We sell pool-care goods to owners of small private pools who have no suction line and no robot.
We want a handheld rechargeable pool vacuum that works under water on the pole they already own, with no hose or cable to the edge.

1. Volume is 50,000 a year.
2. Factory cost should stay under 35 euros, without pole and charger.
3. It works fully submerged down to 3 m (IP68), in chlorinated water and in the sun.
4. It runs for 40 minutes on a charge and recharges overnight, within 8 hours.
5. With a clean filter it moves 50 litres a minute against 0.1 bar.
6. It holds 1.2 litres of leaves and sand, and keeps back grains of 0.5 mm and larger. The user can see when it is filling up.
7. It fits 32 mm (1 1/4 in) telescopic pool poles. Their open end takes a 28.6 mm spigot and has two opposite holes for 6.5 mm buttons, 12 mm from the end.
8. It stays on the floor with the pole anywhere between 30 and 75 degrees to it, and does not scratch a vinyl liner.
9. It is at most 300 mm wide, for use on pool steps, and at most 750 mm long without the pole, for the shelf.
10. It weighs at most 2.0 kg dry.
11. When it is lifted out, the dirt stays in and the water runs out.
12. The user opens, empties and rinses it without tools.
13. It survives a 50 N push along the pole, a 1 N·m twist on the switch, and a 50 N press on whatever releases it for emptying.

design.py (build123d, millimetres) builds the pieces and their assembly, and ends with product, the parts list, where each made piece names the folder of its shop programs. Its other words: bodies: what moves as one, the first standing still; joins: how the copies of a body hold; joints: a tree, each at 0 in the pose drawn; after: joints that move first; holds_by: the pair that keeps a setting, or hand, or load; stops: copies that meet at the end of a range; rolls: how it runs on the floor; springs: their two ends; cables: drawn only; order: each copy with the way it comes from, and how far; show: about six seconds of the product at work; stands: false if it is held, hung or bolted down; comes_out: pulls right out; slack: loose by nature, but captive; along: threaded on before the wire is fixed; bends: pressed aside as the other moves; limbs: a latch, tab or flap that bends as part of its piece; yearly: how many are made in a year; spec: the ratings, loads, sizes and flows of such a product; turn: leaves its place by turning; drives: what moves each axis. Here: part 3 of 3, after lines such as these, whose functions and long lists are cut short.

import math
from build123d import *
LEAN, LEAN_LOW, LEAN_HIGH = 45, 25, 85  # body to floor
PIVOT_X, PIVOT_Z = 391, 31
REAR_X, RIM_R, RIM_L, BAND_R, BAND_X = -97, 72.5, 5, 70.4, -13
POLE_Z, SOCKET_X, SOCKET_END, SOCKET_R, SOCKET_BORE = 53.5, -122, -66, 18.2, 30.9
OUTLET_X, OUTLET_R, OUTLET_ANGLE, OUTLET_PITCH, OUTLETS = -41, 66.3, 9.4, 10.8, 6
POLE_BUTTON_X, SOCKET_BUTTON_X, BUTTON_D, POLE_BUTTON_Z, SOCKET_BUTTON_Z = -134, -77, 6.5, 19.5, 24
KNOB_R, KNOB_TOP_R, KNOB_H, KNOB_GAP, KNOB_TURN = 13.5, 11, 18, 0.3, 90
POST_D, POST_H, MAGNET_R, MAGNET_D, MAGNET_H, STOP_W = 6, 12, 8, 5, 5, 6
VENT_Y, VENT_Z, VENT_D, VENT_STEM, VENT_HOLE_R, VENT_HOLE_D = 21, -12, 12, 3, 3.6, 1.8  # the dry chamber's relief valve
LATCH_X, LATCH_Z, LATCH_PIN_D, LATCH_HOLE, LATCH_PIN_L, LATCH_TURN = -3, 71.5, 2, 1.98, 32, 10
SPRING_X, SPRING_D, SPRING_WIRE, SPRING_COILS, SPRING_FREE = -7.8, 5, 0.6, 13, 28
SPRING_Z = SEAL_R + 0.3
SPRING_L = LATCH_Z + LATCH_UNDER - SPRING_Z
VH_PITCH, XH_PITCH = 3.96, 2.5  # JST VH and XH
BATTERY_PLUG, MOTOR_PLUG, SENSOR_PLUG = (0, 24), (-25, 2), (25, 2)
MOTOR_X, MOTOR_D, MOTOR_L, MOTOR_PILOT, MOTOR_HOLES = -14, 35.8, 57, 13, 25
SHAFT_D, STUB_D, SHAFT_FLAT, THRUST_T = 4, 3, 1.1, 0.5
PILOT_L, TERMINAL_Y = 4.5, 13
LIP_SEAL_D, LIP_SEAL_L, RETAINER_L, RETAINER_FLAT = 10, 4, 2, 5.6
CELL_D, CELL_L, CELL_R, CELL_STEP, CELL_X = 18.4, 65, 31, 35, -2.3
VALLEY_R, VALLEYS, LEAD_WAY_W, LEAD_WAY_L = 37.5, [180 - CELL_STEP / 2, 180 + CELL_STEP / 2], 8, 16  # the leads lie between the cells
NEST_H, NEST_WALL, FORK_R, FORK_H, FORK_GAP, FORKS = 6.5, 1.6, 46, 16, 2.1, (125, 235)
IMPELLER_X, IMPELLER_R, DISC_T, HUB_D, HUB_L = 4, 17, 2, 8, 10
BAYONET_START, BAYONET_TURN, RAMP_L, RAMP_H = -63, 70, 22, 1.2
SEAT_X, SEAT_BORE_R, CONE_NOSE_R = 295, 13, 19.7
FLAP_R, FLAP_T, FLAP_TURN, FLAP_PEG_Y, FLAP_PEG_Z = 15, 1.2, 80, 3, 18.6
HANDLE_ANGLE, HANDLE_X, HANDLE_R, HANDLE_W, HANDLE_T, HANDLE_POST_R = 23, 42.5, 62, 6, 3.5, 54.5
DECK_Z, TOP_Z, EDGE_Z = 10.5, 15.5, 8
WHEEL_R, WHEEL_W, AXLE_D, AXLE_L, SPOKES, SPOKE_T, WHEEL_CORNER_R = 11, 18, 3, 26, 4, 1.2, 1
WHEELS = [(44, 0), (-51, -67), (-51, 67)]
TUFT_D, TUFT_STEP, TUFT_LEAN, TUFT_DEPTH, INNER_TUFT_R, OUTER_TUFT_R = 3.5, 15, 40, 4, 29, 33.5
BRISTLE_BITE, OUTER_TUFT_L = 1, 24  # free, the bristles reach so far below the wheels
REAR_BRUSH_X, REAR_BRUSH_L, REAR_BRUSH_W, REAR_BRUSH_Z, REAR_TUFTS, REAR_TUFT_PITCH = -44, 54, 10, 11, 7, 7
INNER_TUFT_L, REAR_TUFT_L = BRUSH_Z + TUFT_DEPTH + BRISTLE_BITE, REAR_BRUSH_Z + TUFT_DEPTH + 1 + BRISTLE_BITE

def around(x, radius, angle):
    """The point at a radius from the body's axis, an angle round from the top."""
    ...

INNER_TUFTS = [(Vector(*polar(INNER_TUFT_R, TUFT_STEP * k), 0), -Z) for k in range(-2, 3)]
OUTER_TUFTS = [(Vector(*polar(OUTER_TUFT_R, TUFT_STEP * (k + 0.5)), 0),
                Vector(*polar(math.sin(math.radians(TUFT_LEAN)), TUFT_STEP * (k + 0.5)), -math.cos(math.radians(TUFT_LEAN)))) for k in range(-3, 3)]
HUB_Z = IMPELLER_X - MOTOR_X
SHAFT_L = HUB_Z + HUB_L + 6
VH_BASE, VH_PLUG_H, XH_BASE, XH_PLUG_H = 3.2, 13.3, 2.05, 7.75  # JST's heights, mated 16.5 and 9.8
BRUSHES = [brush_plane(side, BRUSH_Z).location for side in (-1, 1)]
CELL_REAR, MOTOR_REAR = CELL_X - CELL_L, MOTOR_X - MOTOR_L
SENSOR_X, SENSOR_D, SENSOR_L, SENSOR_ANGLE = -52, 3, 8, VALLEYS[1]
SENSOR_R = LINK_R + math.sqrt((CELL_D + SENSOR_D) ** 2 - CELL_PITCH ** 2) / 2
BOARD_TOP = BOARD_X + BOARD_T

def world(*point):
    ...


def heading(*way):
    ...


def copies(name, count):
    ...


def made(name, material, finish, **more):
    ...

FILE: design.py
def bought(name, what, material, finish, **more):
    return {name: {"bought": what, "material": material, "finish": finish, **more}}


def wire(d, colour, *points):
    """A lead inside the power unit, through points of the body."""
    points = [Vector(p) for p in points]
    ways = [(b - p).normalized() + (p - a).normalized() for a, p, b in zip(points, points[1:], points[2:])]
    ways = [points[1] - points[0], *ways, points[-1] - points[-2]]
    return {"d": d, "finish": f"{colour} plastic", "through": [["power unit", world(*p), heading(*w)] for p, w in zip(points, ways)]}


def put(names, way=None, travel=30, **more):
    return {"put": [names] if isinstance(names, str) else names, **({"from": way, "travel": travel} if way else {}), **more}


def from_valley(angle, start, radius, out):
    """The first points of a lead that runs forward between two cells, and leaves by the battery cover's notch at x = out."""
    return [around(start, radius, angle), around(out - 12, radius, angle), around(out - 3, 40.5, angle)]


def through_fork(side, x):
    """A lead passes round the battery cover and through a fork on the inner cover."""
    return [around(x, FORK_R, 180 + side * (180 - FORKS[0] + step)) for step in (-14, -3, 3)]


def to_plug(place, offset, reach, height=VH_BASE + VH_PLUG_H):
    """The last points of a lead: it comes straight down into its plug."""
    y, z = place
    return [(BOARD_TOP + height + reach, y + offset, z), (BOARD_TOP + height, y + offset, z)]


NOSE, TAIL, TOP, UP, DOWN = heading(1, 0, 0), heading(-1, 0, 0), heading(0, 0, 1), [0, 0, 1], [0, 0, -1]
HANDLE_AXIS = heading(*around(0, 1, HANDLE_ANGLE))
BLUE, WHITE, GREY, STEEL = "#4db2e0 plastic", "white plastic", "#96989a plastic", "stainless steel 316"
MOTOR_NAME = "RS-550 brushed DC motor 12 V 27 W 5000 rpm, with internal fan, 4 mm stainless shaft with shoulder and flat"
SCREWS = {"Hood screw": "2.9x9.5", "Knob screw": "2.9x9.5", "Plate screw": "2.9x9.5", "Battery screw": "2.9x9.5", "Cover screw": "2.9x13", "Pump screw": "2.9x13", "Board screw": "2.2x6.5", "Brush screw": "2.2x6.5"}
OUTER, INNER = len(OUTER_TUFTS), len(INNER_TUFTS)
BRUSH_TUFTS = [copies("Outer tuft", 2 * OUTER)[k * OUTER:][:OUTER] + copies("Inner tuft", 2 * INNER)[k * INNER:][:INNER] for k in (0, 1)]
TUFT_WAYS = [[list((place * Pos(way)).position - place.position) for _, way in OUTER_TUFTS + INNER_TUFTS] for place in BRUSHES]
PLUGS = ("Battery", "Motor", "Thermistor")

product = {
    "name": "Cordless pool vacuum",
    "yearly": 50000,
    "pieces": {
        **made("Head shell", "PC", "clear"), **made("Hood", "PC", "clear"), **made("Neck", "PC", "clear"), **made("Canister", "PC", "clear"),
        **made("Wheel", "acetal (POM)", "#c8cacc plastic"), **made("Corner brush", "PP", BLUE), **made("Rear brush", "PP", BLUE),
        **made("Drain screen", STEEL, "stainless steel"), **made("Drain seat", "PP", BLUE), **made("Drain valve", "silicone", "#4db2e0 rubber"),
        **made("Filter cage", "PP", BLUE), **made("Mesh half", STEEL, "stainless steel"), **made("Inlet flap", "silicone", "light grey rubber"),
        **made("Cone base", "PP", BLUE), **made("Cone handle", "PP-GF30", BLUE), **made("Handle pin", STEEL, "stainless steel"),
        **made("Housing", "ASA", WHITE), **made("Pole adapter", "ASA", GREY),
        **made("Pole clip", "acetal (POM)", BLUE, flexible=True), **made("Socket clip", "acetal (POM)", BLUE, flexible=True),
        **made("Latch", "acetal (POM)", BLUE), **made("Latch spring", "stainless steel 304", "stainless steel"),
        **made("Switch knob", "ASA", BLUE), **made("Light pipe", "PC", "clear"), **made("Charge pin", "brass C260", "gold"),
        **made("Port plug", "silicone", "light grey rubber"), **made("Board", "FR4", "green"),
        **made("Inner cover", "PBT-GF30", GREY), **made("Seal retainer", "acetal (POM)", WHITE), **made("Motor plate", "galvanised steel DX51D", "zinc steel"),
        **made("Cell tab", "nickel silver", "nickel silver"), **made("Cell link", "nickel silver", "nickel silver"),
        **made("Cell pad", "foam", "black foam"), **made("Battery cover", "ABS V0", "black plastic"),
        **made("Impeller", "PP-GF30", "black plastic"), **made("Collar", "ASA", GREY), **made("Inlet guard", "ASA", BLUE),
        **made("Canister seal", "silicone", "grey rubber"), **made("Cone pad", "foam", "black foam"),
        **{name: {"bought": f"TAPPING {size}", "material": STEEL, "finish": "stainless steel"} for name, size in SCREWS.items()},
        **bought("Motor screw", "ISO7045 M3x6", STEEL, "stainless steel"), **bought("Impeller nut", "ISO10511 M3", STEEL, "stainless steel"),
        **bought("Knob washer", "wide washer ISO 7093 M3 A4", STEEL, "stainless steel"), **bought("Thrust washer", "ISO7089 M3", STEEL, "stainless steel"),
        **bought("Axle", f"ISO2338 {AXLE_D}x{AXLE_L}", STEEL, "stainless steel"), **bought("Latch pin", f"coiled spring pin ISO 8751 {LATCH_PIN_D} x {LATCH_PIN_L}, light duty", STEEL, "stainless steel"),
        **{name: {"bought": f"nylon bristle tuft with its wire staple, {TUFT_D} x {length:g} free length", "material": "PA6", "finish": WHITE}
           for name, length in (("Outer tuft", OUTER_TUFT_L), ("Inner tuft", INNER_TUFT_L), ("Rear tuft", REAR_TUFT_L))},
        **bought("Magnet", f"neodymium magnet N42 {MAGNET_D} x {MAGNET_H}, epoxy-coated", "steel DC01", "black paint", grams=0.74), **bought("Cell", "lithium-ion cell 18650 3.7 V 2000 mAh, sleeved steel can", "steel DC01", "nickel", grams=42),
        **bought("Knob O-ring", "ORING 5.8x1.5", "rubber EPDM", "black rubber"), **bought("Cover O-ring", "ORING 102x2.5", "rubber EPDM", "black rubber"),  # stretched 2% onto its groove
        **bought("Relief valve", f"umbrella relief valve {VENT_D} mm, opens at 0.2 bar", "silicone", "light grey rubber"),
        **bought("Potting", "epoxy potting resin, 0.4 g", "epoxy", "black plastic", grams=0.4),
        **bought("Cell ring", "self-adhesive fish-paper insulating ring for the plus end of an 18650 cell", "card", "#5f8f7a paint"),
        **bought("Shaft seal", f"rotary lip seal {SHAFT_D} x {LIP_SEAL_D} x {LIP_SEAL_L}, greased", "rubber NBR", "black rubber", grams=0.4),
        **bought("Motor", MOTOR_NAME, "steel DC01", "zinc steel", grams=155,
                 threads=[{"male": False, "d": 3, "pitch": 0.5, "from": [s * MOTOR_HOLES / 2, 0, 0], "to": [s * MOTOR_HOLES / 2, 0, -5.5]} for s in (-1, 1)]),
        **bought("Motor rotor", MOTOR_NAME, STEEL, "stainless steel", grams=75,
                 threads=[{"male": True, "d": 3, "pitch": 0.5, "from": [0, 0, SHAFT_L], "to": [0, 0, HUB_Z + HUB_L - 0.5]}]),
        **bought("Thermistor", "NTC thermistor 100k with twin lead", "PBT-GF30", "black plastic", grams=0.3),
        **bought("Pin receptacle", "solder-in pin receptacle for a 2 mm pin, gold-plated, 3 A", "brass C260", "gold"),
        **bought("Battery socket", "JST B4P-VH header 10 A", "PA6", WHITE), **bought("Battery plug", "JST VHR-4N plug 10 A", "PA6", WHITE),
        **bought("Motor socket", "JST B2P-VH header 10 A", "PA6", WHITE), **bought("Motor plug", "JST VHR-2N plug 10 A", "PA6", WHITE),
        **bought("Thermistor socket", "JST B2B-XH header 3 A", "PA6", WHITE), **bought("Thermistor plug", "JST XHP-2 plug 3 A", "PA6", WHITE),
    },
    "bodies": {
        "head": ["Head shell-1"],
        "front wheel": ["Wheel-1"], "right wheel": ["Wheel-2"], "left wheel": ["Wheel-3"],
        # The filter cone only sits on the canister's spigot, under the guard's foam pad; it lifts out once the power unit is off
        "canister": ["Neck-1", "Canister-1", "Drain screen-1", "Drain seat-1", "Drain valve-1", "Filter cage-1", *copies("Mesh half", 2), "Inlet flap-1", "Cone base-1", *copies("Handle pin", 2)],
        "handle": ["Cone handle-1"],
        "power unit": ["Housing-1", "Pole adapter-1", "Pole clip-1", "Socket clip-1", "Latch pin-1", "Latch spring-1", "Knob O-ring-1", "Knob washer-1", "Knob screw-1", "Light pipe-1",
                       *copies("Charge pin", 2), *copies("Pin receptacle", 2), "Port plug-1", "Board-1", *copies("Board screw", 2), *[f"{name} {part}-1" for name in PLUGS for part in ("socket", "plug")],
                       "Inner cover-1", "Cover O-ring-1", *copies("Cover screw", 6), *copies("Shaft seal", 2), "Seal retainer-1", "Motor-1", "Motor plate-1", *copies("Motor screw", 2),
                       *copies("Plate screw", 2), *copies("Cell", 3), *copies("Cell tab", 2), *copies("Cell link", 2), *copies("Cell pad", 2), "Thermistor-1", "Battery cover-1",
                       *copies("Cell ring", 3), *copies("Battery screw", 3), "Potting-1", "Relief valve-1", "Collar-1", "Canister seal-1", "Inlet guard-1", "Cone pad-1", *copies("Pump screw", 6)],
        "impeller": ["Motor rotor-1", "Thrust washer-1", "Impeller-1", "Impeller nut-1"],
        "latch": ["Latch-1"],
        "knob": ["Switch knob-1", "Magnet-1"],
    },
    "joins": [
        *[[axle_, "Head shell-1", "snap"] for axle_ in copies("Axle", 3)],
        *[[brush, "Head shell-1", "snap"] for brush in (*copies("Corner brush", 2), "Rear brush-1")],
        # Each tuft is driven in with a wire staple that bites into the block
        *[[name, f"Corner brush-{k + 1}", "press"] for k in (0, 1) for name in BRUSH_TUFTS[k]],
        *[[name, "Rear brush-1", "press"] for name in copies("Rear tuft", REAR_TUFTS)],
        ["Neck-1", "Canister-1", "snap"], ["Drain seat-1", "Canister-1", "snap"], ["Drain valve-1", "Drain seat-1", "snap"],
        *[["Filter cage-1", name, "overmould"] for name in copies("Mesh half", 2)],
        # The flap is buttoned over two barbed pegs, and the base is a twist lock with a detent
        ["Inlet flap-1", "Filter cage-1", "press"], ["Cone base-1", "Filter cage-1", "snap"],
        *[[name, "Cone base-1", "press"] for name in copies("Handle pin", 2)],
        ["Pole clip-1", "Pole adapter-1", "snap"], ["Socket clip-1", "Pole adapter-1", "snap"], ["Socket clip-1", "Housing-1", "snap"],
        ["Latch pin-1", "Housing-1", "press"], ["Magnet-1", "Switch knob-1", "glue"], ["Light pipe-1", "Housing-1", "glue"], ["Port plug-1", "Housing-1", "press"],
        *[["Housing-1", name, "overmould"] for name in copies("Charge pin", 2)], ["Potting-1", "Housing-1", "glue"], ["Relief valve-1", "Housing-1", "snap"],
        *[[name, "Board-1", "solder"] for name in copies("Pin receptacle", 2)],
        *[[f"Charge pin-{k}", f"Pin receptacle-{k}", "press"] for k in (1, 2)],  # sprung contacts
        *[[f"{name} socket-1", other, how] for name in PLUGS for other, how in (("Board-1", "solder"), (f"{name} plug-1", "press"))],  # the plugs latch
        *[[name, "Inner cover-1", "press"] for name in copies("Shaft seal", 2)],
        *[[strip_, f"Cell-{k}", "weld"] for strip_, cells in (("Cell tab-1", [1]), ("Cell link-1", [1, 2]), ("Cell link-2", [2, 3]), ("Cell tab-2", [3])) for k in cells],
        ["Cell pad-1", "Inner cover-1", "glue"], ["Cell pad-2", "Battery cover-1", "glue"], ["Thermistor-1", "Cell-2", "glue"],
        *[[f"Cell ring-{k}", f"Cell-{k}", "glue"] for k in (1, 2, 3)], ["Cone pad-1", "Inlet guard-1", "glue"],
    ],

    "joints": [
        *[{"name": name, "type": "hinge", "on": "head", "moves": name, "at": [x, y, WHEEL_R], "axis": [0, 1, 0]} for name, (x, y) in zip(("front wheel", "right wheel", "left wheel"), WHEELS)],
        {"name": "pivot", "type": "hinge", "on": "head", "moves": "canister", "at": [0, 0, PIVOT_Z], "axis": [0, 1, 0], "range": [LEAN_LOW - LEAN, LEAN_HIGH - LEAN], "holds_by": "hand"},
        # Shut, the latch keeps the bayonet from turning; only when it is released does the hand hold the unit
        {"name": "bayonet", "type": "turn-slide", "on": "canister", "moves": "power unit", "at": world(0, 0, 0), "axis": TAIL, "range": {"turn": [0, BAYONET_TURN], "slide": [0, 90]},
         "comes_out": True, "after": {"latch": LATCH_TURN, "bayonet.turn": BAYONET_TURN}, "holds_by": "hand"},
        {"name": "impeller", "type": "hinge", "on": "power unit", "moves": "impeller", "at": world(IMPELLER_X, 0, 0), "axis": NOSE},
        # With the canister off, the latch drops 2 degrees further, until its legs meet the housing
        {"name": "latch", "type": "hinge", "on": "power unit", "moves": "latch", "at": world(LATCH_X, 0, LATCH_Z), "axis": [0, -1, 0], "range": [0, LATCH_TURN]},
        {"name": "switch", "type": "hinge", "on": "power unit", "moves": "knob", "at": world(REAR_X, 0, 0), "axis": NOSE, "range": [0, KNOB_TURN], "holds_by": ["Knob O-ring-1", "Switch knob-1"]},
        {"name": "handle", "type": "hinge", "on": "canister", "moves": "handle", "at": world(HANDLE_X, 0, 0), "axis": HANDLE_AXIS, "range": [-180, 0], "slack": True,
         "after": {"latch": LATCH_TURN, "bayonet.turn": BAYONET_TURN, "bayonet.slide": 90}},
    ],
    "stops": [
        {"joint": "pivot", "at": LEAN_LOW - LEAN, "between": ["Neck-1", "Head shell-1"]}, {"joint": "pivot", "at": LEAN_HIGH - LEAN, "between": ["Neck-1", "Hood-1"]},
        {"joint": "latch", "at": 0, "between": ["Latch-1", "Canister-1"]}, {"joint": "latch", "at": LATCH_TURN, "between": ["Latch-1", "Housing-1"]},
        {"joint": "switch", "at": 0, "between": ["Switch knob-1", "Housing-1"]}, {"joint": "switch", "at": KNOB_TURN, "between": ["Switch knob-1", "Housing-1"]},
    ],
    "limbs": [{"name": "flap", "of": "Inlet flap-1", "box": [[-3, -FLAP_R - 1, -FLAP_R - 1], [1, FLAP_R + 1, FLAP_R]], "at": world(SEAT_X - 0.3, 0, FLAP_R), "axis": [0, 1, 0], "range": [0, FLAP_TURN]}],
    "bends": [["Canister seal-1", "Canister-1"]],
    "springs": [{"copy": "Latch spring-1", "from": ["power unit", world(SPRING_X, 0, SPRING_Z)], "to": ["latch", world(SPRING_X, 0, SPRING_Z + SPRING_L)]}],
    "drives": [{"joint": "impeller", "by": ["Motor-1", "Motor rotor-1"], "rated": 0.035, "peak": 0.12, "speed": 26400}],
    "rolls": {"along": [1, 0, 0], "wheels": [["front wheel", "Wheel-1"], ["right wheel", "Wheel-2"], ["left wheel", "Wheel-3"]]},
    # Supply: three 18650 cells in series, 11.1 V (12.6 V full), 2.4 A running and 7.6 A stalled (8.6 A full), through the board's 4 A fuse
    #   and the 45 A transistors of the cell protection, which opens at 5 A. Battery plug: minus and plus in 0.75 mm2, the two cell taps in 0.34 mm2.
    # Motor: the board's 13 A transistor Q1, with shunt and freewheel diode; motor plug, 0.75 mm2. It has no brake or encoder.
    #   Amplifier U4 reads the 20 milliohm shunt through two tracks from its pads, and gives the controller 0.4 V an ampere.
    #   The reed switch feeds Q1's gate through 100 ohm, which hold its contacts to 50 mA, so the knob stops the motor; the controller only pulls the gate low, and starts the motor on a ramp, under 5 A.
    # 5 V, 5 mA: regulator U2, fed by cells or charger, for the controller U1, the lamp and the thermistor, which has its own plug, and through the reed switch for U4.
    # Charger: 12.6 V, 0.4 A at the two pins in the rear wall, which reach into the board's receptacles; then a diode, and the switch Q4,
    #   which the controller closes only while the cells are between 0 and 45 C.
    # Each lead lies in a loop, 150 mm or more, so that the drive can stand beside the housing while it is plugged in.
    "cables": [
        wire(2, "black", (MOTOR_REAR - 4.5, -TERMINAL_Y, 2.3), (MOTOR_REAR - 4.5, -13.5, 7), (-69, -18, 13), (-55, -31, 20), (-35, -38, 22), (-17, -39, 23), (-9, -40, 15), (-15, -39, 7),
             (-30, -31, 2.5), *to_plug(MOTOR_PLUG, -VH_PITCH / 2, 26)),
        wire(2, "red", (MOTOR_REAR - 4.5, TERMINAL_Y, 2.3), (MOTOR_REAR - 4.5, 12, 8), (-75, 3, 15), (-70, -8, 18.2), (-60, -15, 16), (-42, -23, 18), (-27, -27, 21), (-18, -28, 14),
             (-23, -26, 5), (-34, -23.2, 2.2), *to_plug(MOTOR_PLUG, VH_PITCH / 2, 26)),
        wire(2, "black", *from_valley(VALLEYS[0], CELL_REAR, VALLEY_R + 0.5, -14), around(-13.5, 45, 156), *through_fork(-1, -13), around(-20, 47, 100), around(-33, 46, 75), around(-33, 45, 50),
             around(-24, 41, 30), around(-27, 30, 18), *to_plug(BATTERY_PLUG, -1.5 * VH_PITCH, 30)),
        wire(1.3, "yellow", around(CELL_X, VALLEY_R + 0.5, VALLEYS[0]), around(-3, 42, 161), around(-5, 45.5, 153), *through_fork(-1, -9), around(-14, 47, 100), around(-26, 48, 77), around(-23, 49, 50),
             around(-13, 44, 22), around(-14, 33, 6), *to_plug(BATTERY_PLUG, -0.5 * VH_PITCH, 42)),
        wire(1.3, "blue", *from_valley(VALLEYS[1], CELL_REAR, VALLEY_R + 1, -13), around(-13, 45, 203), *through_fork(1, -11.5), around(-18, 47, 260), around(-31, 48, 285), around(-31, 47, 312),
             around(-22, 43, 338), around(-24, 31, 354), *to_plug(BATTERY_PLUG, 0.5 * VH_PITCH, 32)),
        wire(2, "red", around(CELL_X, VALLEY_R - 0.5, VALLEYS[1]), around(-3, 42, 199.5), around(-5, 45.5, 208), *through_fork(1, -8.5), around(-13, 47, 260), around(-24, 48, 284),
             around(-17, 47, 312), around(-10, 39, 335), around(-14, 29, 345), *to_plug(BATTERY_PLUG, 1.5 * VH_PITCH, 44)),
        *[wire(0.9, "white", *from_valley(SENSOR_ANGLE + side, SENSOR_X + SENSOR_L, SENSOR_R + 0.8, -17 + side), around(-16 + side, 45, 203), *through_fork(1, -14.5 + 0.6 * side),
               around(-25 + side, 46, 254), (-42, 43 + side, -5), (-54, 41 + side, 6), (-46, 38 + side, 17), (-30, 34 + side, 17), (-25, 29 + side, 9), (-34, 25.5 + side, 3),
               *to_plug(SENSOR_PLUG, side * XH_PITCH / 2, 24, XH_BASE + XH_PLUG_H)) for side in (-1, 1)],
    ],
    "order": [
        *[{"group": f"brush {k + 1}", "steps": [put(f"Corner brush-{k + 1}"), *[put(name, way, 10) for name, way in zip(BRUSH_TUFTS[k], TUFT_WAYS[k])]]} for k in (0, 1)],
        {"group": "rear brush", "steps": [put("Rear brush-1"), put(copies("Rear tuft", REAR_TUFTS), DOWN, 10)]},
        *[{"group": f"roller {k}", "steps": [put(f"Wheel-{k}"), put(f"Axle-{k}", [0, 1, 0])]} for k in (1, 2, 3)],
        {"group": "head", "steps": [put("Head shell-1"), put("Neck-1", UP, 40), put("Hood-1", UP, 45), put(copies("Hood screw", 4), DOWN, 20),
                                    *[put(f"@{name}", DOWN, 25) for name in ("roller 1", "roller 2", "roller 3", "brush 1", "brush 2", "rear brush")], put(copies("Brush screw", 2), DOWN, 25)]},
        {"group": "drain", "steps": [put("Drain seat-1"), put("Drain valve-1", NOSE, 12)]},
        {"group": "base", "steps": [put("Cone base-1"), put("Cone handle-1", TAIL, 20), put("Handle pin-1", HANDLE_AXIS, 15), put("Handle pin-2", [-v for v in HANDLE_AXIS], 15)]},
        # The cage is moulded onto the mesh halves and not slid over them
        {"group": "cone", "steps": [put("Mesh half-1"), put("Mesh half-2", heading(0, 0, -1), 10), put("Filter cage-1", NOSE, 260), put("Inlet flap-1", TAIL, 240),
                                    put("@base", TAIL, 25, turn={"at": world(0, 0, 0), "axis": TAIL, "angle": 14})]},
        {"group": "canister", "steps": [put("Canister-1"), put("Drain screen-1", NOSE, 15), put("@drain", NOSE, 15), put("@cone", TAIL, 330)]},
        {"group": "motor", "steps": [put(["Motor-1", "Motor rotor-1"]), put("Motor plate-1", NOSE, 40), put(copies("Motor screw", 2), NOSE, 40)]},
        *[{"group": f"cell {k}", "steps": [put(f"Cell-{k}"), put(f"Cell ring-{k}", way, 10)]} for k, way in ((1, NOSE), (2, TAIL), (3, NOSE))],
        {"group": "pack", "steps": [put("@cell 1"), put("Cell link-1", NOSE, 10), put("@cell 2", TAIL, 70), put("Cell link-2", TAIL, 10), put("@cell 3", NOSE, 70),
                                    put("Cell tab-1", TAIL, 10), put("Cell tab-2", NOSE, 10), put("Thermistor-1", heading(*around(0, 1, SENSOR_ANGLE)), 15)]},
        {"group": "battery lid", "steps": [put("Battery cover-1"), put("Cell pad-2", NOSE, 70)]},
        {"group": "drive", "steps": [put("Inner cover-1"), put("Shaft seal-1", TAIL, 20), put("Shaft seal-2", TAIL, 20), put("Seal retainer-1", TAIL, 20), put("@motor", TAIL, 40),
                                     put(copies("Plate screw", 2), TAIL, 80), put("Cell pad-1", TAIL, 90), put("@pack", TAIL, 90), put("@battery lid", TAIL, 80),
                                     put(copies("Battery screw", 3), TAIL, 80), put("Cover O-ring-1", TAIL, 90)]},
        {"group": "board", "steps": [put("Board-1"), put([*[f"{name} socket-1" for name in PLUGS], *copies("Pin receptacle", 2)], NOSE, 15)]},
        {"group": "knob", "steps": [put("Switch knob-1"), put("Magnet-1", NOSE, 10)]},
        # The housing is moulded round the charging pins. The three plugs hang on the drive's leads, and go in while it stands beside the housing
        {"group": "power unit", "steps": [
            put(copies("Charge pin", 2)), put("Housing-1", TAIL, 110), put("Light pipe-1", TAIL), put("Potting-1", in_place="poured"), put("@board", NOSE, 110), put(copies("Board screw", 2), NOSE, 110),
            put([f"{name} plug-1" for name in PLUGS], NOSE, 110), put("@drive", NOSE, 90), put(copies("Cover screw", 6), NOSE, 45),
            put("Relief valve-1", TAIL, 25), put("Thrust washer-1", NOSE, 35), put("Impeller-1", NOSE, 35), put("Impeller nut-1", NOSE), put("Collar-1", NOSE, 40),
            put("Canister seal-1", NOSE, 10), put("Inlet guard-1", NOSE, 10), put(copies("Pump screw", 6), NOSE, 20), put("Cone pad-1", NOSE, 10),
            put("Knob O-ring-1", TAIL, 25), put("@knob", TAIL, 25), put("Knob washer-1", TAIL, 15), put("Knob screw-1", TAIL, 20),
            put("Port plug-1", TAIL, 25), put("Latch spring-1", TOP)]},
        {"group": "adapter", "steps": [put("Pole adapter-1"), put("Pole clip-1", NOSE, 115), put("Socket clip-1", NOSE, 55)]},
        put("@head"), put("@canister", TAIL, 40),
        put("@power unit", TAIL, 45, turn={"at": world(0, 0, 0), "axis": TAIL, "angle": BAYONET_TURN}),
        put("Latch-1", TOP, 15), put("Latch pin-1", [0, -1, 0], 40), put("@adapter", TAIL, 60),
    ],
    "show": [
        {"move": {"switch": KNOB_TURN}, "seconds": 0.7},
        {"move": {"impeller": 1080, "flap": 70}, "seconds": 0.7},
        {"move": {"impeller": 3600, "roll": 250, "pivot": -15}, "seconds": 1.8},
        {"move": {"impeller": 6480, "roll": 0, "pivot": 25}, "seconds": 2},
        {"move": {"impeller": 7200, "switch": 0, "flap": 0, "pivot": 0}, "seconds": 1},
    ],
    "stands": False,
    "spec": {"grams": 1800, "volts": 11.1, "watts": 27, "ip": 68, "run_hours": 0.67,
             "loads": [{"on": "Pole adapter-1", "newtons": 50, "way": NOSE, "at": world(POLE_BUTTON_X, 0, POLE_Z)}, {"joint": "switch", "newton_metres": 1}, {"joint": "latch", "newtons": 50},
                       {"on": "Filter cage-1", "newtons": 25, "way": NOSE, "at": world(SEAT_X, 0, CONE_NOSE_R)}],
             "flows": [{"of": "water", "bar": 0.1, "in": [5, 0, TOP_Z], "out": world(*around(-28, 61, 180 + OUTLET_PITCH / 2)), "open": {"flap": FLAP_TURN}}]},
}
